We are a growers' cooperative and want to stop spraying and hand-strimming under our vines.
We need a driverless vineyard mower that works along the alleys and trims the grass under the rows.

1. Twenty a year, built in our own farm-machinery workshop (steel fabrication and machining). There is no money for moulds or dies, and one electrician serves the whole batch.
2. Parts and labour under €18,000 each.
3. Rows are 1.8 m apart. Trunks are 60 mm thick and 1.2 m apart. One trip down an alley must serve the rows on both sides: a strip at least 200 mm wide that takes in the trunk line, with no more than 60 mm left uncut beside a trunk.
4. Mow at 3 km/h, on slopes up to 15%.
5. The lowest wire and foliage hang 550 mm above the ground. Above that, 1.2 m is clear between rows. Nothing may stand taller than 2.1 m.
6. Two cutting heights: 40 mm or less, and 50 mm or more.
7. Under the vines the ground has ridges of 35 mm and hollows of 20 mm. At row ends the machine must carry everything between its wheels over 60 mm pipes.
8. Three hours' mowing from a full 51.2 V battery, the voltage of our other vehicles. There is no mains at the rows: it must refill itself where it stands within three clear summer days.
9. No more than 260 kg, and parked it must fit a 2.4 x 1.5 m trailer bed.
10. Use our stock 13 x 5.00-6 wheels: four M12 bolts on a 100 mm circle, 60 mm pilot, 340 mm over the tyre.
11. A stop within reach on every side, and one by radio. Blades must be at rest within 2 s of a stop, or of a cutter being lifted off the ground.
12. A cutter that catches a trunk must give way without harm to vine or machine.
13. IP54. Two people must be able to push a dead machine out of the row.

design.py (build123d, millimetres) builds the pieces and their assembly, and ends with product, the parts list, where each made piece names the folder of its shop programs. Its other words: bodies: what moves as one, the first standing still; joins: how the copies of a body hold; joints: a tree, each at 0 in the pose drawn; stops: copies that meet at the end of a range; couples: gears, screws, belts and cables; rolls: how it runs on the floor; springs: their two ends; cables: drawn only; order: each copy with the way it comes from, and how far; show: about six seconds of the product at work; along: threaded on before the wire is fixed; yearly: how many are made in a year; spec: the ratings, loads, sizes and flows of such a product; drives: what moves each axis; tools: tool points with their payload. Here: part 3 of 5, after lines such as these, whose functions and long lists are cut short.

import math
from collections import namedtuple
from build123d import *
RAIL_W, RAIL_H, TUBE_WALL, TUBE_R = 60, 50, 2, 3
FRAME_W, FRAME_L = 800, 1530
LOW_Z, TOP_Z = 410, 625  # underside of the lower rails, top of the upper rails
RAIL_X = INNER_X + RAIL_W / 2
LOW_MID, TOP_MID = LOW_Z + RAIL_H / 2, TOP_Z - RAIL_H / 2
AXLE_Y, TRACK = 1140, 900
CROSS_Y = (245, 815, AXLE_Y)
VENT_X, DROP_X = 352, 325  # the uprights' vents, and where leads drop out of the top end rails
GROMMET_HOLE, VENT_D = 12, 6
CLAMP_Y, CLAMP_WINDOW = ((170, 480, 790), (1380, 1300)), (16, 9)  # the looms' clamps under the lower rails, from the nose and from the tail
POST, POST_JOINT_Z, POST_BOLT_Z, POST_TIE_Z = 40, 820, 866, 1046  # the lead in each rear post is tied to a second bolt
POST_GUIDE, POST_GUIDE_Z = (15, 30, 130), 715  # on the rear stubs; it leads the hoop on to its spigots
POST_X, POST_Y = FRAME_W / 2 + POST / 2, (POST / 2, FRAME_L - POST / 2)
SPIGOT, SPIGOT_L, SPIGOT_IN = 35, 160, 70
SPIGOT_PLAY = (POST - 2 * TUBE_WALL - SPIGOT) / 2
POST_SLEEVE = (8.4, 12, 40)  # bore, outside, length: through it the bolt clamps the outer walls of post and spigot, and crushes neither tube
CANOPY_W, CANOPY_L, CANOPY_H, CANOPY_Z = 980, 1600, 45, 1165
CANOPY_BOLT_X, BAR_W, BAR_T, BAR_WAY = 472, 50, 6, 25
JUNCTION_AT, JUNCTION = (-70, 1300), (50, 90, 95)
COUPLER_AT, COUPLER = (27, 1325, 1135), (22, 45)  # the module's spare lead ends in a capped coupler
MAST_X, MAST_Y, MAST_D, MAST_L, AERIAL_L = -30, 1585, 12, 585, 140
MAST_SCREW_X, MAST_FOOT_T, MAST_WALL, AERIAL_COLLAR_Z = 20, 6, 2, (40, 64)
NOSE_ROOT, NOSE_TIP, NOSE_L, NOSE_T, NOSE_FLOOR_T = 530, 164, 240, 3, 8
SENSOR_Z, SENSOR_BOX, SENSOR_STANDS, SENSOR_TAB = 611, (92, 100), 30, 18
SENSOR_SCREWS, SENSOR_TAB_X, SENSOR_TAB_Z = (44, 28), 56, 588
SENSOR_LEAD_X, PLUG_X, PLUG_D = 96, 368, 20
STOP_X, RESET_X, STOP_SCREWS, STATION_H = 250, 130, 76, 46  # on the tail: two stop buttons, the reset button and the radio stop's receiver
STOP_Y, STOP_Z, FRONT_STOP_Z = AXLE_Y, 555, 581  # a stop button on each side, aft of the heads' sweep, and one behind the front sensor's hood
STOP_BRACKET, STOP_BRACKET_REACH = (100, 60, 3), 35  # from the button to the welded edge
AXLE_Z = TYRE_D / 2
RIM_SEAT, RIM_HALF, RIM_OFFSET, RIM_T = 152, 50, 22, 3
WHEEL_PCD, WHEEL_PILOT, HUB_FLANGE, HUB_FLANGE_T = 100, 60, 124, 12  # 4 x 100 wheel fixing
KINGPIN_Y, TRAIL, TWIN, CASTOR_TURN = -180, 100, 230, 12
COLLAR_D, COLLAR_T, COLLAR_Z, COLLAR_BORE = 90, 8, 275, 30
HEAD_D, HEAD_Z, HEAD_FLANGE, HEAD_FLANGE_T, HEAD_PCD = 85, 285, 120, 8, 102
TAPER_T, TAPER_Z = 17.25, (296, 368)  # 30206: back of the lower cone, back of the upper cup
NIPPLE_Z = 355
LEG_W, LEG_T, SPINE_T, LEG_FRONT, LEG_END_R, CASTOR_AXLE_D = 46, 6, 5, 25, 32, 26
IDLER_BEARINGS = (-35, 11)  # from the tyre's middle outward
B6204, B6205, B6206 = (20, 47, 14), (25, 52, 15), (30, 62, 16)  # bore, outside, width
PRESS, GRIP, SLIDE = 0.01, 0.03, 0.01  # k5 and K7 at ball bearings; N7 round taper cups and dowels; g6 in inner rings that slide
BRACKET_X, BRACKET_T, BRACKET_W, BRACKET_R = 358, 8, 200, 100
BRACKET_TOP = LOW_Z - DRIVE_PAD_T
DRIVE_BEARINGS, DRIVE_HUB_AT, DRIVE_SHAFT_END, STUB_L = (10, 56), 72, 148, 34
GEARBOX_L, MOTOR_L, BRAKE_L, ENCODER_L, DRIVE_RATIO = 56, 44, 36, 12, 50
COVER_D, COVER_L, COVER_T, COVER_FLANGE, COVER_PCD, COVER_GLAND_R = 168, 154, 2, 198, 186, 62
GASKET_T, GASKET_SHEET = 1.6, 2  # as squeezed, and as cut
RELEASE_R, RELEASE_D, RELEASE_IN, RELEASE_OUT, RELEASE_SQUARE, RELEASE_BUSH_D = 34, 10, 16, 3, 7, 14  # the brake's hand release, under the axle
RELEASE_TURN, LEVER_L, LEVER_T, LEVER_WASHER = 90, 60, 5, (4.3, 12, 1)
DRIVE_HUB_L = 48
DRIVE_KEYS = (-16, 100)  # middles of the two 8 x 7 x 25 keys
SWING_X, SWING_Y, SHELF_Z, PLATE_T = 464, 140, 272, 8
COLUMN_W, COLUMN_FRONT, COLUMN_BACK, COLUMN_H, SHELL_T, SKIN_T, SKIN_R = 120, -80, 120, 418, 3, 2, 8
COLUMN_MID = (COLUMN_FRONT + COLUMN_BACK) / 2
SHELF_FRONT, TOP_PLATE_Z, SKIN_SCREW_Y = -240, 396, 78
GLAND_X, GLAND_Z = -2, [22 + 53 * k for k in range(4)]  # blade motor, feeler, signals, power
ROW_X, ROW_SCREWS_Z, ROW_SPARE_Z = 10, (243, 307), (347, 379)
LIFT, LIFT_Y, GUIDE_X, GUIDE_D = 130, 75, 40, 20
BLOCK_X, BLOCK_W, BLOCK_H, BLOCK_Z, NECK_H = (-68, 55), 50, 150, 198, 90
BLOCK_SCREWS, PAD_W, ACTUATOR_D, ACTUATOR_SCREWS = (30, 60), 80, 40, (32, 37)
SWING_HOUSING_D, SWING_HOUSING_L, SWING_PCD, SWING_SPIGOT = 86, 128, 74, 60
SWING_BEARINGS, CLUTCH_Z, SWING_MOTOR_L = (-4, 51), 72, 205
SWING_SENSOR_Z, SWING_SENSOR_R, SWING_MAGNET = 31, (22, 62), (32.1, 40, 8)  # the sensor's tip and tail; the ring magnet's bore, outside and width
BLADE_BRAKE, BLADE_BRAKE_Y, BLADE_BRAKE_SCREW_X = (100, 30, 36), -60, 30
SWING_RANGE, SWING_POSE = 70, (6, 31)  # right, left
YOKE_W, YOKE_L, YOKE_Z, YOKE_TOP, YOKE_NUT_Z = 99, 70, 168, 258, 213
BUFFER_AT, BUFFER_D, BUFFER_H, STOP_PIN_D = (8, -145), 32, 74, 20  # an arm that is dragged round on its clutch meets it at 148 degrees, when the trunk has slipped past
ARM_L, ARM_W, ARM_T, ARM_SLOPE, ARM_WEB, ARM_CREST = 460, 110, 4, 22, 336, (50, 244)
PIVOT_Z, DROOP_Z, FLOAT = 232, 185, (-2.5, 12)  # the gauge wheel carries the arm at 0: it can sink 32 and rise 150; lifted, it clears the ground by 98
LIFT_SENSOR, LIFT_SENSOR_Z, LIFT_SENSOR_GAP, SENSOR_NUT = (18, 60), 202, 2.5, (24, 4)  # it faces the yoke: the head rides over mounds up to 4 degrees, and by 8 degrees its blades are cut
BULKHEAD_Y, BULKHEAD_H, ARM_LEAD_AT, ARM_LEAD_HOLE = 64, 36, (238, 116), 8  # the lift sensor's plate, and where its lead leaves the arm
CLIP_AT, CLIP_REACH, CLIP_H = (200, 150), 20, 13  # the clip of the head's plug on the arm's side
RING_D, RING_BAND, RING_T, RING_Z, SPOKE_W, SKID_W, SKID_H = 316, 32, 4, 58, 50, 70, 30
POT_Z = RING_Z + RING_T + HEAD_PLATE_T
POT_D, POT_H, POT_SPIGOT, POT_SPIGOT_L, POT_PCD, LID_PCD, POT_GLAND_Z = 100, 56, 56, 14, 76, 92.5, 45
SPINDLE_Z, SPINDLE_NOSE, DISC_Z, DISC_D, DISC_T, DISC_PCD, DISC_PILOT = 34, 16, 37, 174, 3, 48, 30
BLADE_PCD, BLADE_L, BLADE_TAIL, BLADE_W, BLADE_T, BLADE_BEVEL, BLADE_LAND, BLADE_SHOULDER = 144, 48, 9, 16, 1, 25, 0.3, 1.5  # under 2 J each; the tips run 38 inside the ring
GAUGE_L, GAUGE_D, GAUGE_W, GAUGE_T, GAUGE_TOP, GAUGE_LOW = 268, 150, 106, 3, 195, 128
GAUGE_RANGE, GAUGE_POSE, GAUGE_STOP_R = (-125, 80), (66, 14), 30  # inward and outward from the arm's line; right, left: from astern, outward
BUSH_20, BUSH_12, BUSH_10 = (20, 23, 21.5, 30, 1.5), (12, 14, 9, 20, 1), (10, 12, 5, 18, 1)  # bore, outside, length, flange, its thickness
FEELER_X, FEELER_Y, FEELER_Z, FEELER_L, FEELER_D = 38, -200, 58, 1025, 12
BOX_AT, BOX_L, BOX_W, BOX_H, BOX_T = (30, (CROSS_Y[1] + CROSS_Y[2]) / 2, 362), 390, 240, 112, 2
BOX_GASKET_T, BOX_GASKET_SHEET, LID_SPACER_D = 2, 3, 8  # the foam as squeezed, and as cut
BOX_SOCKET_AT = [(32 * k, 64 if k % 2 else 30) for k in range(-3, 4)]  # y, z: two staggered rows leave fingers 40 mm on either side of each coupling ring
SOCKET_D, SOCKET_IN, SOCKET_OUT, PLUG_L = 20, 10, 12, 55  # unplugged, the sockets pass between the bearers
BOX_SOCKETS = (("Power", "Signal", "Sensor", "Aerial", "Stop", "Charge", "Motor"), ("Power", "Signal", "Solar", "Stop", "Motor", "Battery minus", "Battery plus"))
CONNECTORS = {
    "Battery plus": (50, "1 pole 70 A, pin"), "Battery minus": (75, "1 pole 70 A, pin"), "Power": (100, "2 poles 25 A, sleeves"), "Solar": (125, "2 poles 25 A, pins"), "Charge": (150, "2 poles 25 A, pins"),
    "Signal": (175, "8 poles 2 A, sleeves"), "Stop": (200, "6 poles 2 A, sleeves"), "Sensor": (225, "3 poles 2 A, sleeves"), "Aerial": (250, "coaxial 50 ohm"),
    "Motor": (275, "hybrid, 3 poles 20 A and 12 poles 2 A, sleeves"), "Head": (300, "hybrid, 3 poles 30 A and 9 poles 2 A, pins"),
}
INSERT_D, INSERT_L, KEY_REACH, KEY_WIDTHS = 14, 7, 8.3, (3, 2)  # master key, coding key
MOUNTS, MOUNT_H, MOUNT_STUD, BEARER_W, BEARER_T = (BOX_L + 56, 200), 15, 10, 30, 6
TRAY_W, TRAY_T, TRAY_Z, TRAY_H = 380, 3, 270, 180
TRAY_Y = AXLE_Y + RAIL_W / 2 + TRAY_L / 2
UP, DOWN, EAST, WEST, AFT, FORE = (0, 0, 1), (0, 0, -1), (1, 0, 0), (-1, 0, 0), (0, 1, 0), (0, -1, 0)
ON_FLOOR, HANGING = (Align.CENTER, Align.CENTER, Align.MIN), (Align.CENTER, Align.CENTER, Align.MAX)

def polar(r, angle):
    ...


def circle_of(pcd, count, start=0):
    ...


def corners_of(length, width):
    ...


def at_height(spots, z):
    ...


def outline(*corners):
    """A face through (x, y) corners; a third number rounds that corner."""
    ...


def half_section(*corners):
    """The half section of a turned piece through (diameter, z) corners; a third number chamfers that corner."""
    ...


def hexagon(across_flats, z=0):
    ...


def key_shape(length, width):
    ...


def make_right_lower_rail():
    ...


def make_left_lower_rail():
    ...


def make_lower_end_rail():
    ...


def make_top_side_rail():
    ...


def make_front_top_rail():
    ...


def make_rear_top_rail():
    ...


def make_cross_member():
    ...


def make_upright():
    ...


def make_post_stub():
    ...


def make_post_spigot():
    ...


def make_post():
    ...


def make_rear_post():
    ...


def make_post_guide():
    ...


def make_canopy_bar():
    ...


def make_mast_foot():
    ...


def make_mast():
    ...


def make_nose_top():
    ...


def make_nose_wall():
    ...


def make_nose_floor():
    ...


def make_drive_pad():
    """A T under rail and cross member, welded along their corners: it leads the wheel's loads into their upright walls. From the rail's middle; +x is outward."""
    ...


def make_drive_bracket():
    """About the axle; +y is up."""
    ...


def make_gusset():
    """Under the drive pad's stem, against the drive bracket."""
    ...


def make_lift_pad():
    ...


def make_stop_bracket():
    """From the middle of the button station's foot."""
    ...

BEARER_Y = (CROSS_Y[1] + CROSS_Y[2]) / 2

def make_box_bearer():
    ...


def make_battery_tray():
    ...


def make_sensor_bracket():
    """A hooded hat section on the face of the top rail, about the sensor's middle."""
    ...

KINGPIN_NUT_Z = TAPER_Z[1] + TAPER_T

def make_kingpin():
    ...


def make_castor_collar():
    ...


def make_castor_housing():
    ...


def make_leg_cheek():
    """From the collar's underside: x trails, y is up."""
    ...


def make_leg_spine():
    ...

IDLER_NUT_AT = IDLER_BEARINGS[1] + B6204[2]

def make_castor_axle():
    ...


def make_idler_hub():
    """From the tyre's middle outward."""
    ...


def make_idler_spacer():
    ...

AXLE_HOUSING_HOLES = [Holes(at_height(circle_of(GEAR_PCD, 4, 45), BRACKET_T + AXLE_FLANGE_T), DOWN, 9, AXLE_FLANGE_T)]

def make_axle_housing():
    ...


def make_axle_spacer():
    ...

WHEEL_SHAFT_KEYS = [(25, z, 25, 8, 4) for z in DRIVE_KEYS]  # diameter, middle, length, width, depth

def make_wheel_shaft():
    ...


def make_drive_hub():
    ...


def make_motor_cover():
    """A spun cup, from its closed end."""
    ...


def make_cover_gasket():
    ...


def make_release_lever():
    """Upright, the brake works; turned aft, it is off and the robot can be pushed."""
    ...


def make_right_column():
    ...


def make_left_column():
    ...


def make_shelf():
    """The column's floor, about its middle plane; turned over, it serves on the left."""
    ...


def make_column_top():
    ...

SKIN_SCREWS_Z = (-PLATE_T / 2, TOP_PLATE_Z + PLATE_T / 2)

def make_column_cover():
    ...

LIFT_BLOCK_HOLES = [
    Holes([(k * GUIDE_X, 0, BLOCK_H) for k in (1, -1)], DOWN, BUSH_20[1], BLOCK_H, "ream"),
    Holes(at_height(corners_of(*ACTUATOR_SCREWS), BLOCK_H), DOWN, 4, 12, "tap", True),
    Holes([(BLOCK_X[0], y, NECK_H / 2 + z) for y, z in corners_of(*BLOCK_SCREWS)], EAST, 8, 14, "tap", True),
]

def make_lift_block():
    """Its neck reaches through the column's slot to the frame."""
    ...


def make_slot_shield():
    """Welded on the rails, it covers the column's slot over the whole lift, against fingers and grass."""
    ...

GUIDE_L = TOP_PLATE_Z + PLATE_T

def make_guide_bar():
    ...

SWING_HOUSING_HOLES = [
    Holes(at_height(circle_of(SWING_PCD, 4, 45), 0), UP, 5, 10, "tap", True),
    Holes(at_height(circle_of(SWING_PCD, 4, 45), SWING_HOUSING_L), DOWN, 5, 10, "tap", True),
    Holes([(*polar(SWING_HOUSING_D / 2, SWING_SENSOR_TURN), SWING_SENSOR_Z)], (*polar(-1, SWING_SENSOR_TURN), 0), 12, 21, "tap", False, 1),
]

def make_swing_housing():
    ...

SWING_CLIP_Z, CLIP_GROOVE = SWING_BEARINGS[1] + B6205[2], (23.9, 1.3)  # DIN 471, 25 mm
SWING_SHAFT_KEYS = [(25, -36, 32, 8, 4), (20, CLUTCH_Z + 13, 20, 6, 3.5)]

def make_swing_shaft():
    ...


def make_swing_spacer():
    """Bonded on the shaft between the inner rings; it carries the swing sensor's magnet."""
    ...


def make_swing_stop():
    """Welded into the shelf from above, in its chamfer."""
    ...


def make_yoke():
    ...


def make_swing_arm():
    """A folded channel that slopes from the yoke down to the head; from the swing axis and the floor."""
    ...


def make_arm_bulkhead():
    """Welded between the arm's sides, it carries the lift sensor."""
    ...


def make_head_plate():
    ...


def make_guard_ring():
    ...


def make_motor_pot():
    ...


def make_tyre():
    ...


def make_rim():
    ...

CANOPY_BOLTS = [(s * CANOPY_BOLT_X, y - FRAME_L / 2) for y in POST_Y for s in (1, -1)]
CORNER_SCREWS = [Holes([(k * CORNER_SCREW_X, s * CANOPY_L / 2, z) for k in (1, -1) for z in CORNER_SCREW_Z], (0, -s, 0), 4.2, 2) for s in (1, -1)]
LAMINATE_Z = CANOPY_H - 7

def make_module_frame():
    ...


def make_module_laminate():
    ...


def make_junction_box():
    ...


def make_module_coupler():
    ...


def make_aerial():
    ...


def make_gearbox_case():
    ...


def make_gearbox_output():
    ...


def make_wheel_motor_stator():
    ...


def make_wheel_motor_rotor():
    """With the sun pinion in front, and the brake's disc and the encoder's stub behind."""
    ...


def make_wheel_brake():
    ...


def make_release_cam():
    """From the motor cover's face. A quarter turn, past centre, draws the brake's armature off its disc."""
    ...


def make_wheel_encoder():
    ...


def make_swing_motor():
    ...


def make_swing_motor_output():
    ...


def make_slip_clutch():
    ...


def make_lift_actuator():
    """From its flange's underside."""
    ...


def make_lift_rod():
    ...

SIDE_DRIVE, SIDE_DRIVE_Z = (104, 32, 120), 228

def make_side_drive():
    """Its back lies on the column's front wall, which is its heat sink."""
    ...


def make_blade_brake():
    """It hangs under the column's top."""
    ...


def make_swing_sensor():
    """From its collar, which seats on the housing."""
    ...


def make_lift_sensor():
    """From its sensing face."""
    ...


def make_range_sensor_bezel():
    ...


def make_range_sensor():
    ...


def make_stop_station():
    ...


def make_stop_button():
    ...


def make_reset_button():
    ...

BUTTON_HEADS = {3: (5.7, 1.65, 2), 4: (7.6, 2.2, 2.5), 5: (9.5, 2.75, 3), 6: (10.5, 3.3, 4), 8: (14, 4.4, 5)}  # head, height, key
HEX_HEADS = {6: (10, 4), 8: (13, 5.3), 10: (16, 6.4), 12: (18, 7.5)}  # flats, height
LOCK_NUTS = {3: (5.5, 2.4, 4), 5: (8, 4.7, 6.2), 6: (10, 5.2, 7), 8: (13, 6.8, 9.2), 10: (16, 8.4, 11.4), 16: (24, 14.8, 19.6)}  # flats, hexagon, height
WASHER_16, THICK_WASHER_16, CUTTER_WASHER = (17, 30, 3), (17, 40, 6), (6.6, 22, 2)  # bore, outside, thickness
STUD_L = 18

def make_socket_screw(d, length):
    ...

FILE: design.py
def make_button_screw(d, length):
    head, height, key = BUTTON_HEADS[d]
    with BuildPart() as part:
        revolve(half_section((0, -length), (d, -length, 0.4), (d, 0), (head, 0), (head, 0.2 * height), (0.8 * head, 0.65 * height), (0.45 * head, height), (0, height)), Axis.Z)
        extrude(hexagon(key, height), -0.6 * height, mode=Mode.SUBTRACT)
    return part.part


def make_hex_bolt(d, length):
    flats, height = HEX_HEADS[d]
    with BuildPart() as part:
        revolve(half_section((0, -length), (d, -length, 0.6), (d, 0), (0, 0)), Axis.Z)
        extrude(hexagon(flats), height)
    return part.part


def make_tapping_screw():
    with BuildPart() as part:
        revolve(half_section((0, -13), (0.8, -13), (4.2, -9.6), (4.2, 0), (8, 0), (8, 2), (5.2, 3.5), (0, 3.5)), Axis.Z)
    return part.part


def make_set_screw():
    with BuildPart() as part:
        revolve(half_section((0, -8), (5, -8, 0.6), (5, 0), (0, 0)), Axis.Z)
        extrude(hexagon(2.5), -2.3, mode=Mode.SUBTRACT)
    return part.part


def make_shoulder_screw(d, thread, shoulder, length, head, height):
    """From the end of its shoulder, which seats on the work."""
    with BuildPart() as part:
        revolve(half_section((0, -thread), (d, -thread, 0.6), (d, 0), (shoulder, 0), (shoulder, length), (head, length), (head, length + height, 0.5), (0, length + height)), Axis.Z)
        extrude(hexagon(d / 2 + 1, length + height), -0.7 * height, mode=Mode.SUBTRACT)
    return part.part


def make_lock_nut(d):
    flats, body, height = LOCK_NUTS[d]
    with BuildPart() as part:
        extrude(hexagon(flats), body)
        Cylinder(0.47 * flats, height, align=ON_FLOOR)
        Cylinder(d / 2, height, align=ON_FLOOR, mode=Mode.SUBTRACT)
    return part.part


def make_stud():
    """Its flush head lies on z = 0."""
    with BuildPart() as part:
        revolve(half_section((0, 0), (5, 0), (5, STUD_L, 0.6), (0, STUD_L)), Axis.Z)
    return part.part


def make_clinch_nut():
    with BuildPart() as part:
        revolve(half_section((4, -0.9), (5.4, -0.9), (5.4, 0), (7.9, 0), (7.9, 2), (4, 2)), Axis.Z)
    return part.part


def make_ring(bore, d, t):
    """Washers, spacers and hollow pins."""
    with BuildPart() as part:
        Cylinder(d / 2, t, align=ON_FLOOR)
        Cylinder(bore / 2, t, align=ON_FLOOR, mode=Mode.SUBTRACT)
    return part.part


def make_pin(d, length):
    with BuildPart() as part:
        revolve(half_section((0, 0), (d, 0, 0.1 * min(d, length)), (d, length, 0.1 * min(d, length)), (0, length)), Axis.Z)
    return part.part


def make_key(d, z, length, width, depth):
    """A parallel key, as it lies in its keyseat on a shaft along z."""
    with BuildPart() as part:
        extrude(Plane((d / 2 - depth, 0, 0), x_dir=UP, z_dir=EAST) * key_shape(length, width), min(width, 7))
    return part.part


def make_kingpin_nut():
    with BuildPart() as part:
        revolve(half_section((30, 0), (38, 0), (45, 2), (45, 7), (30, 7)), Axis.Z)
        with PolarLocations(22.5, 4):
            Box(4, 5, 7, align=ON_FLOOR, mode=Mode.SUBTRACT)
    return part.part


def make_circlip():
    with BuildPart() as part:
        add(make_ring(CLIP_GROOVE[0], 31, 1.2))
        with Locations((-14, 0)):
            Box(8, 3, 4, mode=Mode.SUBTRACT)
    return part.part


def raceway(d, width):
    """The groove that the balls run in."""
    return [(d, width / 2 - 2.5), (d - 2, width / 2 - 1.5), (d - 2, width / 2 + 1.5), (d, width / 2 + 2.5)]


def make_inner_ring(bore, outside, width):
    with BuildPart() as part:
        revolve(half_section((bore, 0, 0.6), (bore + 8.6, 0), *raceway(bore + 8.6, width), (bore + 8.6, width), (bore, width, 0.6)), Axis.Z)
    return part.part


def make_outer_ring(bore, outside, width):
    """With its balls and seals."""
    lip, land = bore + 8.7, outside - 7
    with BuildPart() as part:
        revolve(half_section((lip, 0.3), (land, 0.3), (land, 0), (outside, 0, 0.6), (outside, width, 0.6), (land, width), (land, width - 0.3), (lip, width - 0.3), *raceway(lip, width)[::-1]), Axis.Z)
    return part.part


TAPER_ROLLER_BEARING_BORE = 30  # bore
TAPER_ROLLER_BEARING_OD = 62  # outside diameter
TAPER_ROLLER_BEARING_T = 17.25  # width in all, back to back
TAPER_ROLLER_BEARING_B = 16  # width of the inner ring
TAPER_ROLLER_BEARING_CW = 14  # width of the outer ring
TAPER_ROLLER_BEARING_RI = 1  # inner ring: corner radius at the back, smallest
TAPER_ROLLER_BEARING_RO = 1.0  # outer ring: corner radius at the back, smallest
TAPER_ROLLER_BEARING_ROLLER = 7.5  # roller diameter, middle
TAPER_ROLLER_BEARING_N = 16  # rollers
TAPER_ROLLER_BEARING_ANGLE = 13.856  # outer raceway from the axis
TAPER_ROLLER_BEARING_LEAN = 11.927  # roller axis from the shaft's axis
TAPER_ROLLER_BEARING_APEX = -100.123  # height where the cones meet
TAPER_ROLLER_BEARING_S = 111.295  # from there to the roller's middle


def make_taper_roller_bearing_outer_ring():
    slope = math.tan(math.radians(TAPER_ROLLER_BEARING_ANGLE))
    with BuildPart() as ring:
        Cylinder(TAPER_ROLLER_BEARING_OD / 2, TAPER_ROLLER_BEARING_CW, align=(Align.CENTER, Align.CENTER, Align.MIN))
        fillet(ring.edges().filter_by(GeomType.CIRCLE).sort_by(Axis.Z)[0], TAPER_ROLLER_BEARING_RO)
        Cone(0.04 - TAPER_ROLLER_BEARING_APEX * slope, 0.04 + (TAPER_ROLLER_BEARING_CW - TAPER_ROLLER_BEARING_APEX) * slope, TAPER_ROLLER_BEARING_CW, align=(Align.CENTER, Align.CENTER, Align.MIN), mode=Mode.SUBTRACT)
    return ring.part


def make_taper_roller_bearing_inner_ring():
    half = math.radians(TAPER_ROLLER_BEARING_ANGLE - TAPER_ROLLER_BEARING_LEAN)  # the roller's own taper
    slope = math.tan(math.radians(TAPER_ROLLER_BEARING_LEAN) - half)
    long = 0.68 * TAPER_ROLLER_BEARING_B
    low, high = TAPER_ROLLER_BEARING_T - 0.87 * TAPER_ROLLER_BEARING_B, TAPER_ROLLER_BEARING_T - 0.19 * TAPER_ROLLER_BEARING_B  # the raceway lies between two ribs
    r_low, r_high = (low - TAPER_ROLLER_BEARING_APEX) * slope + 0.05, (high - TAPER_ROLLER_BEARING_APEX) * slope + 0.05
    cage = (TAPER_ROLLER_BEARING_BORE + TAPER_ROLLER_BEARING_OD) / 4 + 0.2 * TAPER_ROLLER_BEARING_ROLLER
    flare = 0.41 * TAPER_ROLLER_BEARING_B * math.tan(math.radians(TAPER_ROLLER_BEARING_LEAN))
    with BuildPart() as ring:
        with Locations((0, 0, (low + high) / 2)):
            Cone(cage - flare, cage + flare, 0.82 * TAPER_ROLLER_BEARING_B)
            Cone(cage - flare - 0.12 * TAPER_ROLLER_BEARING_ROLLER, cage + flare - 0.12 * TAPER_ROLLER_BEARING_ROLLER, 0.82 * TAPER_ROLLER_BEARING_B, mode=Mode.SUBTRACT)
        with Locations(*[Rot(0, 0, 360 * k / TAPER_ROLLER_BEARING_N) * Pos(0, 0, TAPER_ROLLER_BEARING_APEX) * Rot(0, TAPER_ROLLER_BEARING_LEAN, 0) * Pos(0, 0, TAPER_ROLLER_BEARING_S) for k in range(TAPER_ROLLER_BEARING_N)]):
            Cone((TAPER_ROLLER_BEARING_S - long / 2) * math.tan(half), (TAPER_ROLLER_BEARING_S + long / 2) * math.tan(half), long)
        with BuildSketch(Plane.XZ):
            Polygon((TAPER_ROLLER_BEARING_BORE / 2, TAPER_ROLLER_BEARING_T - TAPER_ROLLER_BEARING_B), (r_low + 0.12 * TAPER_ROLLER_BEARING_ROLLER, TAPER_ROLLER_BEARING_T - TAPER_ROLLER_BEARING_B), (r_low + 0.12 * TAPER_ROLLER_BEARING_ROLLER, low), (r_low, low), (r_high, high),
                    (r_high + 0.35 * TAPER_ROLLER_BEARING_ROLLER, high), (r_high + 0.35 * TAPER_ROLLER_BEARING_ROLLER, TAPER_ROLLER_BEARING_T), (TAPER_ROLLER_BEARING_BORE / 2, TAPER_ROLLER_BEARING_T), align=None)
        revolve(axis=Axis.Z)
        fillet(ring.edges().filter_by(GeomType.CIRCLE).group_by(Axis.Z)[-1].sort_by(SortBy.RADIUS)[0], TAPER_ROLLER_BEARING_RI)
    return ring.part


def make_shaft_seal(shaft, d):
    """The air side lies on z = 0."""
    with BuildPart() as part:
        revolve(half_section((shaft, 0.4), (shaft + 3, 0), (d, 0, 0.5), (d, 7, 0.5), (d - 4, 7), (d - 4, 2), (shaft + 5, 2), (shaft + 5, 6.5), (shaft + 3, 6.5), (shaft, 5), (shaft + 2.5, 1.8)), Axis.Z)
    return part.part


def make_bush(bore, d, length, flange, t):
    """The flange stands on z = 0, the body goes down."""
    d += GRIP  # sold about 0.15 oversize; drawn nearly as pressed in
    with BuildPart() as part:
        revolve(half_section((bore + 0.06, t - length), (d, t - length, 0.5), (d, 0), (flange, 0), (flange, t), (bore + 0.06, t, 0.3)), Axis.Z)
    return part.part


def make_gland(d, flats, height, bore):
    with BuildPart() as part:
        revolve(half_section((0, -8), (d, -8), (d, 6), (flats + 1, 6), (flats + 1, height - 6), (flats - 4, height), (0, height)), Axis.Z)
        extrude(hexagon(flats), 3.5)
        extrude(hexagon(flats + 0.2, 7), height - 14)
        Cylinder(bore / 2, 3 * height, mode=Mode.SUBTRACT)
    return part.part


def make_thin_nut(d, flats, t):
    with BuildPart() as part:
        extrude(hexagon(flats), t)
        Cylinder(d / 2, t, align=ON_FLOOR, mode=Mode.SUBTRACT)
    return part.part


def coded_insert(kind, play=0):
    """The section of a plug's nose, at its socket's mouth; contacts are left out"""
    with BuildSketch(Plane.XY.offset(SOCKET_OUT)) as sketch:
        Circle(INSERT_D / 2 + play)
        for width, turn in zip(KEY_WIDTHS, (0, CONNECTORS[kind][0])):
            Rectangle(KEY_REACH + play, width + 2 * play, rotation=turn, align=(Align.MIN, Align.CENTER))
    return sketch.sketch


def make_panel_socket(kind):
    """The wall's outer face is z = 0."""
    with BuildPart() as part:
        revolve(half_section((0, -SOCKET_IN), (SOCKET_D, -SOCKET_IN, 0.8), (SOCKET_D, SOCKET_OUT, 0.8), (0, SOCKET_OUT)), Axis.Z)
        extrude(hexagon(24), 3)
        extrude(coded_insert(kind, 0.1), -INSERT_L - 0.5, mode=Mode.SUBTRACT)
    return part.part


def make_line_socket(kind):
    with BuildPart() as part:
        revolve(half_section((0, SOCKET_OUT - PLUG_L), (16, SOCKET_OUT - PLUG_L, 2), (16, -30), (SOCKET_D, -30, 1), (SOCKET_D, SOCKET_OUT, 0.8), (0, SOCKET_OUT)), Axis.Z)
        extrude(coded_insert(kind, 0.1), -INSERT_L - 0.5, mode=Mode.SUBTRACT)
    return part.part


def make_plug(kind):
    """As it sits on its socket, with its coupling ring and its cable grip."""
    with BuildPart() as part:
        revolve(half_section((0, SOCKET_OUT), (SOCKET_D, SOCKET_OUT), (SOCKET_D, 4), (24, 4, 0.5), (24, 18, 1), (SOCKET_D, 18), (SOCKET_D, 42, 1), (16, 42), (16, PLUG_L, 2), (0, PLUG_L)), Axis.Z)
        extrude(coded_insert(kind), -INSERT_L)
    return part.part


def make_loom_clamp():
    """About its screw, from the rail's face; the leads run along y."""
    (w, h), middle = CLAMP_WINDOW, 12
    with BuildPart() as part:
        with BuildSketch(Plane.XZ):
            with GridLocations(middle + w + 4, 0, 2, 1):
                add(outline((-w / 2 - 2, 0), (w / 2 + 2, 0), (w / 2 + 2, h + 2, 4), (-w / 2 - 2, h + 2, 4)))
                add(outline((-w / 2, 0), (w / 2, 0), (w / 2, h, 2), (-w / 2, h, 2)), mode=Mode.SUBTRACT)
            Rectangle(middle, 3, align=(Align.CENTER, Align.MIN))
        extrude(amount=6, both=True)
        Cylinder(2.25, 3, align=ON_FLOOR, mode=Mode.SUBTRACT)
    return part.part


def make_grommet(hole=GROMMET_HOLE, wall=TUBE_WALL):
    """The wall's outer face is z = 0."""
    with BuildPart() as part:
        revolve(half_section((hole - 3, 2), (hole + 6, 2, 1), (hole + 6, 0), (hole, 0), (hole, -wall), (hole + 3, -wall), (hole, -wall - 2), (hole - 3, -wall - 2)), Axis.Z)
    return part.part


def make_hole_plug():
    with BuildPart() as part:
        revolve(half_section((0, 2.5), (23, 2.5, 1.5), (23, 0), (PLUG_D, 0), (PLUG_D, -TUBE_WALL), (21.5, -TUBE_WALL), (19, -6), (16, -6), (16, 0), (0, 0)), Axis.Z)
    return part.part


def make_grease_nipple():
    with BuildPart() as part:
        revolve(half_section((0, -5.5), (6, -5.5, 0.5), (6, 0), (4.5, 3), (4.5, 6), (6.5, 7.5), (4, 10), (0, 10)), Axis.Z)
        extrude(hexagon(7), 3)
    return part.part


def make_box_mount():
    with BuildPart() as part:
        Cylinder(10, MOUNT_H, align=ON_FLOOR)
        with Locations((0, 0, MOUNT_H / 2)):
            Cylinder(3, MOUNT_H + 2 * MOUNT_STUD)
    return part.part


def make_o_ring(bore, cord):
    with BuildPart() as part:
        Torus((bore + cord) / 2, cord / 2)
    return part.part


def make_cable_bush(bore, d, length):
    """The flange stands on z = 0."""
    with BuildPart() as part:
        revolve(half_section((bore, -length), (d, -length, 0.5), (d, 0), (d + 5, 0), (d + 5, 2, 0.5), (bore, 2, 0.8)), Axis.Z)
    return part.part


def make_post_plug():
    with BuildPart() as part:
        with BuildSketch():
            RectangleRounded(POST, POST, TUBE_R)
        extrude(amount=-3)
        with BuildSketch():
            RectangleRounded(POST - 2 * TUBE_WALL, POST - 2 * TUBE_WALL, 2)
        extrude(amount=10)
        Cylinder(5, 30, mode=Mode.SUBTRACT)
    return part.part


def make_cable_clip():
    """About its screw; the head's socket lies along y."""
    with BuildPart() as part:
        with Locations((CLIP_REACH / 2 - 3, 0, 0)):
            Box(CLIP_REACH + 6, 12, 2, align=ON_FLOOR)
        with Locations(Pos(CLIP_REACH, 0, CLIP_H) * Rot(90, 0, 0)):
            Cylinder(CLIP_H, 12)
            Cylinder(SOCKET_D / 2, 12, mode=Mode.SUBTRACT)
        Cylinder(2.2, 2, align=ON_FLOOR, mode=Mode.SUBTRACT)
    return part.part


# ================================================================ where things stand; pairs are right, then left
SIDES = (1, -1)


def facing(spot, way):
    """A place whose z points that way."""
    return Plane(spot, z_dir=way).location


def half_turn(s):
    return Rot(0, 0, 0 if s > 0 else 180)


def lifted(z):
    return Pos(0, 0, z)


def spots_on(frames, spots, way=UP):
    return [f * facing(spot, way) for f in frames for spot in spots]


FLIP, TURNED_OVER = Rot(180, 0, 0), Rot(0, 180, 0)
ON_EDGE = Plane.YZ.location  # a flat piece stands in the yz plane
CASTOR = Pos(0, KINGPIN_Y) * Rot(0, 0, -CASTOR_TURN)
IDLERS = [CASTOR * facing((s * TWIN / 2, TRAIL, AXLE_Z), (s, 0, 0)) for s in SIDES]
AXLES = [Plane((s * BRACKET_X, AXLE_Y, AXLE_Z), x_dir=(0, s, 0), z_dir=(s, 0, 0)).location for s in SIDES]
WHEELS = [f * lifted(TRACK / 2 - BRACKET_X) for f in AXLES] + IDLERS
COLUMNS = [Pos(s * SWING_X, SWING_Y, SHELF_Z) for s in SIDES]
PLATES = [f * Rot(0, 0 if s > 0 else 180, 0) for f, s in zip(COLUMNS, SIDES)]
BLOCKS = [f * Pos(0, LIFT_Y, BLOCK_Z) * half_turn(s) for f, s in zip(COLUMNS, SIDES)]
SKINS = [f * Pos(0, COLUMN_MID) * half_turn(s) for f, s in zip(COLUMNS, SIDES)]
ARMS = [Pos(s * SWING_X, SWING_Y) * Rot(0, 0, -s * turn) for s, turn in zip(SIDES, SWING_POSE)]
SWINGS = [f * lifted(SHELF_Z) for f in ARMS]
SWING_HOUSINGS = [COLUMNS[0], COLUMNS[1] * Rot(0, 0, 90)]
SWING_SENSORS = [f * facing(SWING_HOUSING_HOLES[2].spots[0], -Vector(SWING_HOUSING_HOLES[2].along)) for f in SWING_HOUSINGS]
SWING_STOPS = [f * Pos(s * BUFFER_AT[0], BUFFER_AT[1]) for f, s in zip(COLUMNS, SIDES)]
BULKHEADS = [f * Plane((0, BULKHEAD_Y, LIFT_SENSOR_Z), x_dir=EAST, z_dir=AFT).location for f in ARMS]
HEADS = [f * Pos(0, ARM_L) for f in ARMS]
CLIPS = [f * Plane((-ARM_W / 2, *CLIP_AT), x_dir=(0, *polar(-1, 90 - ARM_SLOPE)), z_dir=WEST).location for f in ARMS]
HEAD_PLUGS = [f * facing((CLIP_REACH, 12, CLIP_H), AFT) for f in CLIPS]
BLADES = [f * Rot(0, 0, 120 * k) * Pos(BLADE_PCD / 2, 0, DISC_Z) for f in HEADS for k in range(3)]

GAUGES = [Pos(f.position) * Rot(0, 0, -s * turn) for f, s, turn in zip(HEADS, SIDES, GAUGE_POSE)]
ROLLERS = [f * facing((0, GAUGE_L, GAUGE_D / 2), EAST) for f in GAUGES]
FEELERS = [f * Pos(s * FEELER_X, FEELER_Y) * half_turn(s) for f, s in zip(COLUMNS, SIDES)]
FEELER_HUBS = [FEELERS[0] * lifted(FEELER_Z), FEELERS[1] * lifted(FEELER_Z) * FLIP]
COLUMN_GLANDS = [f * facing((s * GLAND_X, COLUMN_FRONT, z), FORE) for f, s in zip(COLUMNS, SIDES) for z in GLAND_Z]
COVER_GLANDS = [f * facing((0, COVER_GLAND_R, -COVER_L), DOWN) for f in AXLES]
RELEASES = [f * Plane((0, -RELEASE_R, -COVER_L), x_dir=AFT, z_dir=DOWN).location for f in AXLES]
BOX = Pos(*BOX_AT)
SOCKET_PLACES = [(kind, BOX * facing((s * BOX_L / 2, *at), (s, 0, 0))) for s, kinds in zip(SIDES, BOX_SOCKETS) for at, kind in zip(BOX_SOCKET_AT, kinds)]
SOCKETS = {kind: [place for other, place in SOCKET_PLACES if other == kind] for kind, _ in SOCKET_PLACES}
BOX_LID_Z = BOX_H + BOX_GASKET_T + BOX_T
POSTS = [Pos(s * POST_X, y) * half_turn(s) for y in POST_Y for s in SIDES]
POST_BOLTS = [f * Pos(POST / 2, 0, POST_BOLT_Z) for f in POSTS] + [f * Pos(POST / 2, 0, POST_TIE_Z) for f in POSTS[2:]]
POST_SLEEVES = [f * facing((-walls * TUBE_WALL, 0, 0), WEST) for f, walls in zip(POST_BOLTS, (2, 2, 2, 2, 1, 1))]
CANOPY = Pos(0, FRAME_L / 2, CANOPY_Z)
SENSOR = Plane((0, -SENSOR_STANDS, SENSOR_Z), x_dir=EAST, z_dir=FORE).location
STOP_BRACKETS = [Plane((s * (FRAME_W / 2 + STOP_BRACKET[2]), STOP_Y, STOP_Z), x_dir=(0, s, 0), z_dir=(s, 0, 0)).location for s in SIDES] + [Pos(0, RAIL_W + STOP_BRACKET_REACH, FRONT_STOP_Z) * Rot(0, 0, 180)]
TAIL_STATIONS = [Plane((s * x, FRAME_L, TOP_MID), x_dir=EAST, z_dir=AFT).location for x in (STOP_X, RESET_X) for s in SIDES]
STOPS, RESET, RECEIVER = TAIL_STATIONS[:2] + STOP_BRACKETS, *TAIL_STATIONS[2:]
STATION_FEET = [(k * STOP_SCREWS / 2, 0, 3) for k in SIDES]
SIDE_RAILS = [Pos(s * RAIL_X, FRAME_L / 2) * Rot(0, 0, s * 90) for s in SIDES]
END_RAILS = [Pos(0, RAIL_W / 2), Pos(0, FRAME_L - RAIL_W / 2) * Rot(0, 0, 180)]
LOOM_CLAMPS = [Pos(s * RAIL_X, y, LOW_Z) * FLIP for s in SIDES for y in CLAMP_Y[0] + CLAMP_Y[1]]
HOLE_PLUGS = [facing((PLUG_X, 0, TOP_MID), FORE)] + [facing((s * PLUG_X, FRAME_L, TOP_MID), AFT) for s in SIDES]
GROMMETS_IN = {
    "Front top rail-1": [facing((SENSOR_LEAD_X, 0, TOP_MID), FORE)] + [facing((x, RAIL_W / 2, TOP_Z - RAIL_H), DOWN) for x in (0, DROP_X)],
    "Rear top rail-1": [facing((s * DROP_X, FRAME_L - RAIL_W / 2, TOP_Z - RAIL_H), DOWN) for s in SIDES],
    **{f"Top side rail-{i + 1}": [facing((s * RAIL_X, STOP_Y, TOP_Z - RAIL_H), DOWN)] for i, s in enumerate(SIDES)},
}
GROMMETS = [place for places in GROMMETS_IN.values() for place in places]
PIVOTS = [(s, z) for z in (PIVOT_Z, DROOP_Z) for s in SIDES]

if __name__ == "__main__":
    lower_end_rail, top_side_rail, cross_member, upright = make_lower_end_rail(), make_top_side_rail(), make_cross_member(), make_upright()
    m8x16, m8x20, m5x16, m4x16 = make_socket_screw(8, 16), make_socket_screw(8, 20), make_socket_screw(5, 16), make_socket_screw(4, 16)
    thick_washer, tapping_screw, stop_station, stud, m5_nut = make_ring(*THICK_WASHER_16), make_tapping_screw(), make_stop_station(), make_stud(), make_lock_nut(5)

    def each(places, piece, local=Location()):
        return [place * local * piece for place in places]

    assembly = Compound(children=[
        SIDE_RAILS[0] * lifted(LOW_MID) * make_right_lower_rail(),  # Right lower rail-1
        SIDE_RAILS[1] * lifted(LOW_MID) * make_left_lower_rail(),  # Left lower rail-1
        *each(END_RAILS, lower_end_rail, lifted(LOW_MID)),  # Lower end rail
        *each(SIDE_RAILS, top_side_rail, lifted(TOP_MID)),  # Top side rail
        END_RAILS[0] * lifted(TOP_MID) * make_front_top_rail(),  # Front top rail-1
        END_RAILS[1] * lifted(TOP_MID) * make_rear_top_rail(),  # Rear top rail-1
        *each([Pos(0, y, LOW_MID) for y in CROSS_Y], cross_member),  # Cross member
        *each([Pos(s * RAIL_X, y, LOW_Z + RAIL_H) for y in (RAIL_H / 2, FRAME_L - RAIL_H / 2) for s in SIDES], upright),  # Upright
        *each(POSTS, make_post_stub(), lifted(LOW_Z)),  # Post stub
        *each(POSTS, make_post_spigot(), Pos(SPIGOT_PLAY, 0, POST_JOINT_Z - SPIGOT_IN)),  # Post spigot
        *each(POSTS[2:], make_post_guide(), Pos(-(POST + POST_GUIDE[0]) / 2, 0, POST_GUIDE_Z)),  # Post guide
        lifted(LOW_Z) * make_nose_floor(),  # Nose floor-1
        lifted(LOW_Z + NOSE_FLOOR_T) * make_nose_wall(),  # Nose wall-1
        lifted(LOW_Z + RAIL_H - NOSE_T) * make_nose_top(),  # Nose top-1
        *each([Pos(s * RAIL_X, AXLE_Y, BRACKET_TOP) * half_turn(s) for s in SIDES], make_drive_pad()),  # Drive pad
        *each(AXLES, make_drive_bracket()),  # Drive bracket
        *each([Pos(s * BRACKET_X, AXLE_Y, BRACKET_TOP) * half_turn(s) for s in SIDES], make_gusset(), Plane.XZ.location),  # Gusset
        *each(BLOCKS, make_lift_pad(), Pos(BLOCK_X[0] - PLATE_T, 0, (LOW_Z + TOP_Z) / 2 - SHELF_Z - BLOCK_Z) * ON_EDGE),  # Lift pad
        *each(BLOCKS, make_slot_shield(), Pos(FRAME_W / 2 - SWING_X, 0, NECK_H / 2) * ON_EDGE),  # Slot shield
        *each(STOP_BRACKETS, make_stop_bracket()),  # Stop bracket
        *each([Pos(BOX_AT[0] + s * MOUNTS[0] / 2, BEARER_Y, BOX_AT[2] + BOX_H - BOX_T - MOUNT_H - BEARER_T) for s in SIDES], make_box_bearer()),  # Box bearer
        Pos(0, TRAY_Y, TRAY_Z) * make_battery_tray(),  # Battery tray-1
        *each(GROMMETS, make_grommet()),  # Grommet
        *each(HOLE_PLUGS, make_hole_plug()),  # Hole plug
        *each(LOOM_CLAMPS, make_loom_clamp()),  # Loom clamp
        *each(LOOM_CLAMPS, tapping_screw, lifted(3)),  # Loom clamp screw
        # Canopy
        *each(POSTS[:2], make_post(), lifted(POST_JOINT_Z)),  # Post
        *each(POSTS[2:], make_rear_post(), lifted(POST_JOINT_Z)),  # Rear post
        *each([Pos(0, y, CANOPY_Z - BAR_T) for y in POST_Y], make_canopy_bar()),  # Canopy bar
        *each(POSTS[2:], make_cable_bush(10, BAR_WAY, BAR_T), lifted(CANOPY_Z)),  # Canopy bush
        *each(POSTS[2:], make_post_plug(), lifted(LOW_Z)),  # Post plug
        *each(POST_BOLTS, make_hex_bolt(8, 55), facing((0, 0, 0), EAST)),  # Post bolt
        *each(POST_SLEEVES, make_ring(*POST_SLEEVE)),  # Post sleeve
        *each(POST_SLEEVES, make_lock_nut(8), lifted(POST_SLEEVE[2])),  # Post nut
        CANOPY * make_module_frame(),  # Module frame-1
        CANOPY * make_module_laminate(),  # Module laminate-1
        *each([CANOPY * facing(spot, -Vector(h.along)) for h in CORNER_SCREWS for spot in h.spots], tapping_screw),  # Module corner screw
        Pos(*JUNCTION_AT, CANOPY_Z + LAMINATE_Z) * make_junction_box(),  # Junction box-1
        Pos(*COUPLER_AT) * make_module_coupler(),  # Module coupler-1
        *each(spots_on([CANOPY], at_height(CANOPY_BOLTS, -BAR_T), DOWN), m8x16),  # Module screw
        Pos(MAST_X, POST_Y[1], CANOPY_Z - BAR_T - MAST_FOOT_T) * make_mast_foot(),  # Mast foot-1
        Pos(MAST_X, MAST_Y, CANOPY_Z - BAR_T) * make_mast(),  # Mast-1
        facing((MAST_X, MAST_Y, CANOPY_Z - BAR_T - MAST_FOOT_T), DOWN) * make_cable_bush(5, MAST_D - 2 * MAST_WALL, MAST_FOOT_T),  # Mast bush-1
        Pos(MAST_X, MAST_Y, CANOPY_Z - BAR_T + MAST_L) * make_aerial(),  # Aerial-1
        *each([facing((MAST_X + s * MAST_SCREW_X, POST_Y[1], CANOPY_Z - BAR_T - MAST_FOOT_T), DOWN) for s in SIDES], make_button_screw(6, 12)),  # Mast screw
        # Front sensor and stop buttons
        lifted(SENSOR_Z) * make_sensor_bracket(),  # Sensor bracket-1
        facing((SENSOR_BOX[0] / 2, -SENSOR_STANDS / 2, SENSOR_Z + 8), EAST) * make_grommet(),  # Sensor grommet-1
        SENSOR * make_range_sensor(),  # Range sensor-1
        SENSOR * make_range_sensor_bezel(),  # Range sensor bezel-1
        *each(spots_on([SENSOR], at_height(corners_of(*SENSOR_SCREWS), 3)), make_button_screw(3, 10)),  # Sensor screw
        *each(spots_on([SENSOR], at_height(corners_of(*SENSOR_SCREWS), -SKIN_T), DOWN), make_lock_nut(3)),  # Sensor nut
        *each([facing((s * SENSOR_TAB_X, -SKIN_T, SENSOR_TAB_Z), FORE) for s in SIDES], tapping_screw),  # Bracket screw
        *each(STOPS, stop_station),  # Stop station
        *each(STOPS, make_stop_button(), lifted(STATION_H)),  # Stop button
        RESET * stop_station,  # Reset station-1
        RESET * lifted(STATION_H) * make_reset_button(),  # Reset button-1
        RECEIVER * stop_station,  # Stop receiver-1
        *each(spots_on(TAIL_STATIONS, STATION_FEET), tapping_screw),  # Stop screw
        *each(spots_on(STOP_BRACKETS, STATION_FEET), make_button_screw(4, 10)),  # Stop bracket screw
        # Castor
        Pos(0, KINGPIN_Y, HEAD_Z) * make_castor_housing(),  # Castor housing-1
        *each(spots_on([Pos(0, KINGPIN_Y)], at_height(circle_of(HEAD_PCD, 4, 45), LOW_Z - HEAD_FLANGE_T), DOWN), m8x16),  # Castor screw
        facing((0, KINGPIN_Y + HEAD_D / 2, NIPPLE_Z), AFT) * make_grease_nipple(),  # Grease nipple-1
        CASTOR * lifted(HEAD_Z) * make_shaft_seal(40, 62),  # Kingpin seal-1
        *each([CASTOR * lifted(TAPER_Z[0] + TAPER_T) * FLIP, CASTOR * lifted(TAPER_Z[1])], make_taper_roller_bearing_outer_ring()),  # Kingpin bearing cup
        *each([CASTOR * lifted(TAPER_Z[0] + TAPER_T) * FLIP, CASTOR * lifted(TAPER_Z[1])], make_taper_roller_bearing_inner_ring()),  # Kingpin bearing cone
        CASTOR * lifted(COLLAR_Z) * make_kingpin(),  # Kingpin-1
        CASTOR * lifted(COLLAR_Z) * make_castor_collar(),  # Castor collar-1
        CASTOR * lifted(KINGPIN_NUT_Z) * make_kingpin_nut(),  # Kingpin nut-1
        *each([CASTOR * Pos(x, 0, COLLAR_Z) for x in (LEG_W / 2 - LEG_T, -LEG_W / 2)], make_leg_cheek(), ON_EDGE),  # Leg cheek
        CASTOR * lifted(COLLAR_Z) * make_leg_spine(),  # Leg spine-1
        CASTOR * facing((0, TRAIL, AXLE_Z), EAST) * make_castor_axle(),  # Castor axle-1
        *each(IDLERS, make_idler_hub()),  # Idler hub
        *each(spots_on(IDLERS, [(0, 0, z) for z in IDLER_BEARINGS]), make_inner_ring(*B6204)),  # Idler bearing inner
        *each(spots_on(IDLERS, [(0, 0, z) for z in IDLER_BEARINGS]), make_outer_ring(*B6204)),  # Idler bearing outer
        *each(IDLERS, make_idler_spacer(), lifted(IDLER_BEARINGS[0] + B6204[2])),  # Idler spacer
        *each(IDLERS, make_ring(*WASHER_16), lifted(IDLER_NUT_AT)),  # Idler washer
        *each(IDLERS, make_lock_nut(16), lifted(IDLER_NUT_AT + WASHER_16[2])),  # Idler nut
        *each(WHEELS, make_tyre()),  # Tyre
        *each(WHEELS, make_rim()),  # Rim
        *each(spots_on(WHEELS, at_height(circle_of(WHEEL_PCD, 4, 45), RIM_OFFSET + RIM_T)), make_hex_bolt(12, 16)),  # Wheel bolt
        # Drives
        *each(AXLES, make_axle_housing()),  # Axle housing
        *each(spots_on(AXLES, [(0, 0, z) for z in DRIVE_BEARINGS]), make_inner_ring(*B6206)),  # Axle bearing inner
        *each(spots_on(AXLES, [(0, 0, z) for z in DRIVE_BEARINGS]), make_outer_ring(*B6206)),  # Axle bearing outer
        *each(AXLES, make_axle_spacer(), lifted(DRIVE_BEARINGS[0] + B6206[2])),  # Axle spacer
        *each(AXLES, make_shaft_seal(40, 62), lifted(DRIVE_HUB_AT + 9) * FLIP),  # Axle seal
        *each(AXLES, make_wheel_shaft()),  # Wheel shaft
        *each([f * lifted(z) for f in AXLES for z in DRIVE_KEYS], make_key(*WHEEL_SHAFT_KEYS[0])),  # Wheel key
        *each(AXLES, make_drive_hub(), lifted(DRIVE_HUB_AT)),  # Drive hub
        *each(AXLES, thick_washer, lifted(DRIVE_HUB_AT + DRIVE_HUB_L)),  # Hub washer
        *each(AXLES, make_lock_nut(16), lifted(DRIVE_HUB_AT + DRIVE_HUB_L + THICK_WASHER_16[2])),  # Hub nut
        *each(AXLES, make_gearbox_case()),  # Gearbox case
        *each(AXLES, make_gearbox_output()),  # Gearbox output
        *each(AXLES, make_wheel_motor_stator(), lifted(-GEARBOX_L)),  # Wheel motor stator
        *each(AXLES, make_wheel_motor_rotor(), lifted(-GEARBOX_L)),  # Wheel motor rotor
        *each(AXLES, make_wheel_brake(), lifted(-GEARBOX_L - MOTOR_L)),  # Wheel brake
        *each(AXLES, make_wheel_encoder(), lifted(-GEARBOX_L - MOTOR_L - BRAKE_L)),  # Wheel encoder
        *each(spots_on(AXLES, AXLE_HOUSING_HOLES[0].spots), make_socket_screw(8, 30)),  # Gearbox screw
        *each(AXLES, make_cover_gasket(), lifted(-(GASKET_T + GASKET_SHEET) / 2)),  # Cover gasket
        *each(AXLES, make_motor_cover(), lifted(-COVER_L)),  # Motor cover
        *each(spots_on(AXLES, at_height(circle_of(COVER_PCD, 6), -GASKET_T - COVER_T), DOWN), make_socket_screw(5, 10)),  # Motor cover screw
        *each(COVER_GLANDS, make_gland(16, 19, 25, 10.2)),  # Cover gland
        *each(COVER_GLANDS, make_thin_nut(16, 22, 5), lifted(-COVER_T) * FLIP),  # Cover gland nut
        *each(RELEASES, make_release_cam()),  # Release cam
        *each(RELEASES, make_cable_bush(RELEASE_D - 0.7, RELEASE_BUSH_D, 2 * COVER_T)),  # Release seal
        *each(RELEASES, make_release_lever(), lifted(RELEASE_OUT)),  # Release lever
        *each(RELEASES, make_ring(*LEVER_WASHER), lifted(RELEASE_OUT + LEVER_T)),  # Lever washer
        *each(RELEASES, make_button_screw(4, 10), lifted(RELEASE_OUT + LEVER_T + LEVER_WASHER[2])),  # Lever screw
        # Columns
        COLUMNS[0] * make_right_column(),  # Right column-1
        COLUMNS[1] * make_left_column(),  # Left column-1
        *each([lifted(-PLATE_T / 2) * f for f in PLATES], make_shelf()),  # Shelf
        *each([lifted(TOP_PLATE_Z + PLATE_T / 2) * f for f in PLATES], make_column_top()),  # Column top
        *each(SKINS, make_column_cover()),  # Column cover
        *each(spots_on(SKINS, [(COLUMN_W / 2, k * SKIN_SCREW_Y, z) for z in SKIN_SCREWS_Z for k in SIDES], EAST), make_button_screw(4, 12)),  # Column cover screw
        *each(COLUMN_GLANDS, make_gland(16, 19, 25, 10.2)),  # Column gland
        *each(COLUMN_GLANDS, make_thin_nut(16, 22, 5), lifted(-SHELL_T) * FLIP),  # Column gland nut
        *each(COLUMNS, make_side_drive(), Pos(0, COLUMN_FRONT + SHELL_T, SIDE_DRIVE_Z)),  # Side drive
        *each([f * facing((s * ROW_X, COLUMN_FRONT, z), FORE) for f, s in zip(COLUMNS, SIDES) for z in ROW_SCREWS_Z], make_button_screw(5, 10)),  # Side drive screw
        *each(COLUMNS, make_blade_brake(), Pos(0, BLADE_BRAKE_Y, TOP_PLATE_Z)),  # Blade brake
        *each(spots_on(COLUMNS, [(k * BLADE_BRAKE_SCREW_X, BLADE_BRAKE_Y, TOP_PLATE_Z + PLATE_T) for k in SIDES]), m4x16),  # Blade brake screw
        *each(BLOCKS, make_lift_block()),  # Lift block
        *each(spots_on(BLOCKS, [(x - PLATE_T, y, z) for x, y, z in LIFT_BLOCK_HOLES[2].spots], WEST), m8x20),  # Lift block screw
        *each([f * facing((k * GUIDE_X, 0, z), way) for f in BLOCKS for z, way in ((BLOCK_H, UP), (0, DOWN)) for k in SIDES], make_bush(*BUSH_20)),  # Guide bush
        *each(spots_on(COLUMNS, [(k * GUIDE_X, LIFT_Y, 0) for k in SIDES]), make_guide_bar()),  # Guide bar
        *each(spots_on(COLUMNS, [(k * GUIDE_X, LIFT_Y, -PLATE_T) for k in SIDES], DOWN), m8x20),  # Guide bar screw
        *each(BLOCKS, make_lift_actuator(), lifted(BLOCK_H)),  # Lift actuator
        *each(BLOCKS, make_lift_rod(), lifted(BLOCK_H)),  # Lift rod
        *each(spots_on(BLOCKS, at_height(corners_of(*ACTUATOR_SCREWS), BLOCK_H + 6)), m4x16),  # Actuator screw
        *each(COLUMNS, m8x20, Pos(0, LIFT_Y, GUIDE_L)),  # Lift rod screw
        # Swing
        *each(SWING_HOUSINGS, make_swing_housing()),  # Swing housing
        *each(spots_on(COLUMNS, at_height(circle_of(SWING_PCD, 4, 45), -PLATE_T), DOWN), m5x16),  # Swing housing screw
        *each(spots_on(COLUMNS, [(0, 0, z) for z in SWING_BEARINGS]), make_inner_ring(*B6205)),  # Swing bearing inner
        *each(spots_on(COLUMNS, [(0, 0, z) for z in SWING_BEARINGS]), make_outer_ring(*B6205)),  # Swing bearing outer
        *each(SWINGS, make_swing_shaft()),  # Swing shaft
        *each(SWINGS, make_swing_spacer(), lifted(SWING_BEARINGS[0] + B6205[2])),  # Swing spacer
        *each(SWINGS, make_ring(*SWING_MAGNET), lifted(SWING_SENSOR_Z - SWING_MAGNET[2] / 2)),  # Swing magnet
        *each(SWING_SENSORS, make_swing_sensor()),  # Swing sensor
        *each(SWINGS, make_circlip(), lifted(SWING_CLIP_Z)),  # Swing circlip
        *each(SWINGS, make_key(*SWING_SHAFT_KEYS[0]), lifted(SWING_SHAFT_KEYS[0][1])),  # Yoke key
        *each(SWINGS, make_key(*SWING_SHAFT_KEYS[1]), lifted(SWING_SHAFT_KEYS[1][1])),  # Clutch key
        *each(SWINGS, make_slip_clutch(), lifted(CLUTCH_Z)),  # Slip clutch
        *each(COLUMNS, make_swing_motor(), lifted(SWING_HOUSING_L)),  # Swing motor
        *each(SWINGS, make_swing_motor_output(), lifted(SWING_HOUSING_L)),  # Swing motor output
        *each(spots_on(COLUMNS, at_height(circle_of(SWING_PCD, 4, 45), SWING_HOUSING_L + 8)), m5x16),  # Swing motor screw
        *each(SWING_STOPS, make_swing_stop()),  # Swing stop
        *each(SWING_STOPS, make_ring(STOP_PIN_D + 0.1, BUFFER_D, BUFFER_H), lifted(-PLATE_T - BUFFER_H)),  # Stop sleeve
        *each(ARMS, make_yoke(), lifted(YOKE_Z)),  # Yoke
        *each(ARMS, thick_washer, lifted(YOKE_NUT_Z) * FLIP),  # Yoke washer
        *each(ARMS, make_lock_nut(16), lifted(YOKE_NUT_Z - THICK_WASHER_16[2]) * FLIP),  # Yoke nut
        *each([f * facing((s * YOKE_W / 2, 0, z), (s, 0, 0)) for f in ARMS for s, z in PIVOTS], make_shoulder_screw(8, 13, 9.97, 6, 16, 7)),  # Pivot screw
        # Arms and heads
        *each(ARMS, make_swing_arm()),  # Swing arm
        *each(BULKHEADS, make_arm_bulkhead()),  # Arm bulkhead
        *each(BULKHEADS, make_lift_sensor(), lifted(YOKE_L / 2 + LIFT_SENSOR_GAP - BULKHEAD_Y)),  # Lift sensor
        *each(spots_on(BULKHEADS, [(0, 0, -SENSOR_NUT[1]), (0, 0, ARM_T)]), make_thin_nut(LIFT_SENSOR[0], *SENSOR_NUT)),  # Lift sensor nut
        *each(ARMS, make_grommet(ARM_LEAD_HOLE, ARM_T), facing((-ARM_W / 2, *ARM_LEAD_AT), WEST)),  # Arm grommet
        *each([f * facing((s * (ARM_W / 2 - ARM_T), 0, PIVOT_Z), (-s, 0, 0)) for f in ARMS for s in SIDES], make_bush(*BUSH_10)),  # Pivot bush
        *each(CLIPS, make_cable_clip()),  # Cable clip
        *each(CLIPS, make_button_screw(4, 6), lifted(2)),  # Clip screw
        *each(HEAD_PLUGS, make_line_socket("Head")),  # Head socket
        *each(HEAD_PLUGS, make_plug("Head")),  # Head plug
        *each(HEADS, make_head_plate(), lifted(RING_Z + RING_T)),  # Head plate
        *each(HEADS, make_guard_ring(), lifted(RING_Z)),  # Guard ring
        *each(HEADS, make_motor_pot(), lifted(POT_Z)),  # Motor pot
        *each(spots_on(HEADS, at_height(circle_of(POT_PCD, 4), RING_Z), DOWN), make_button_screw(5, 20)),  # Pot screw
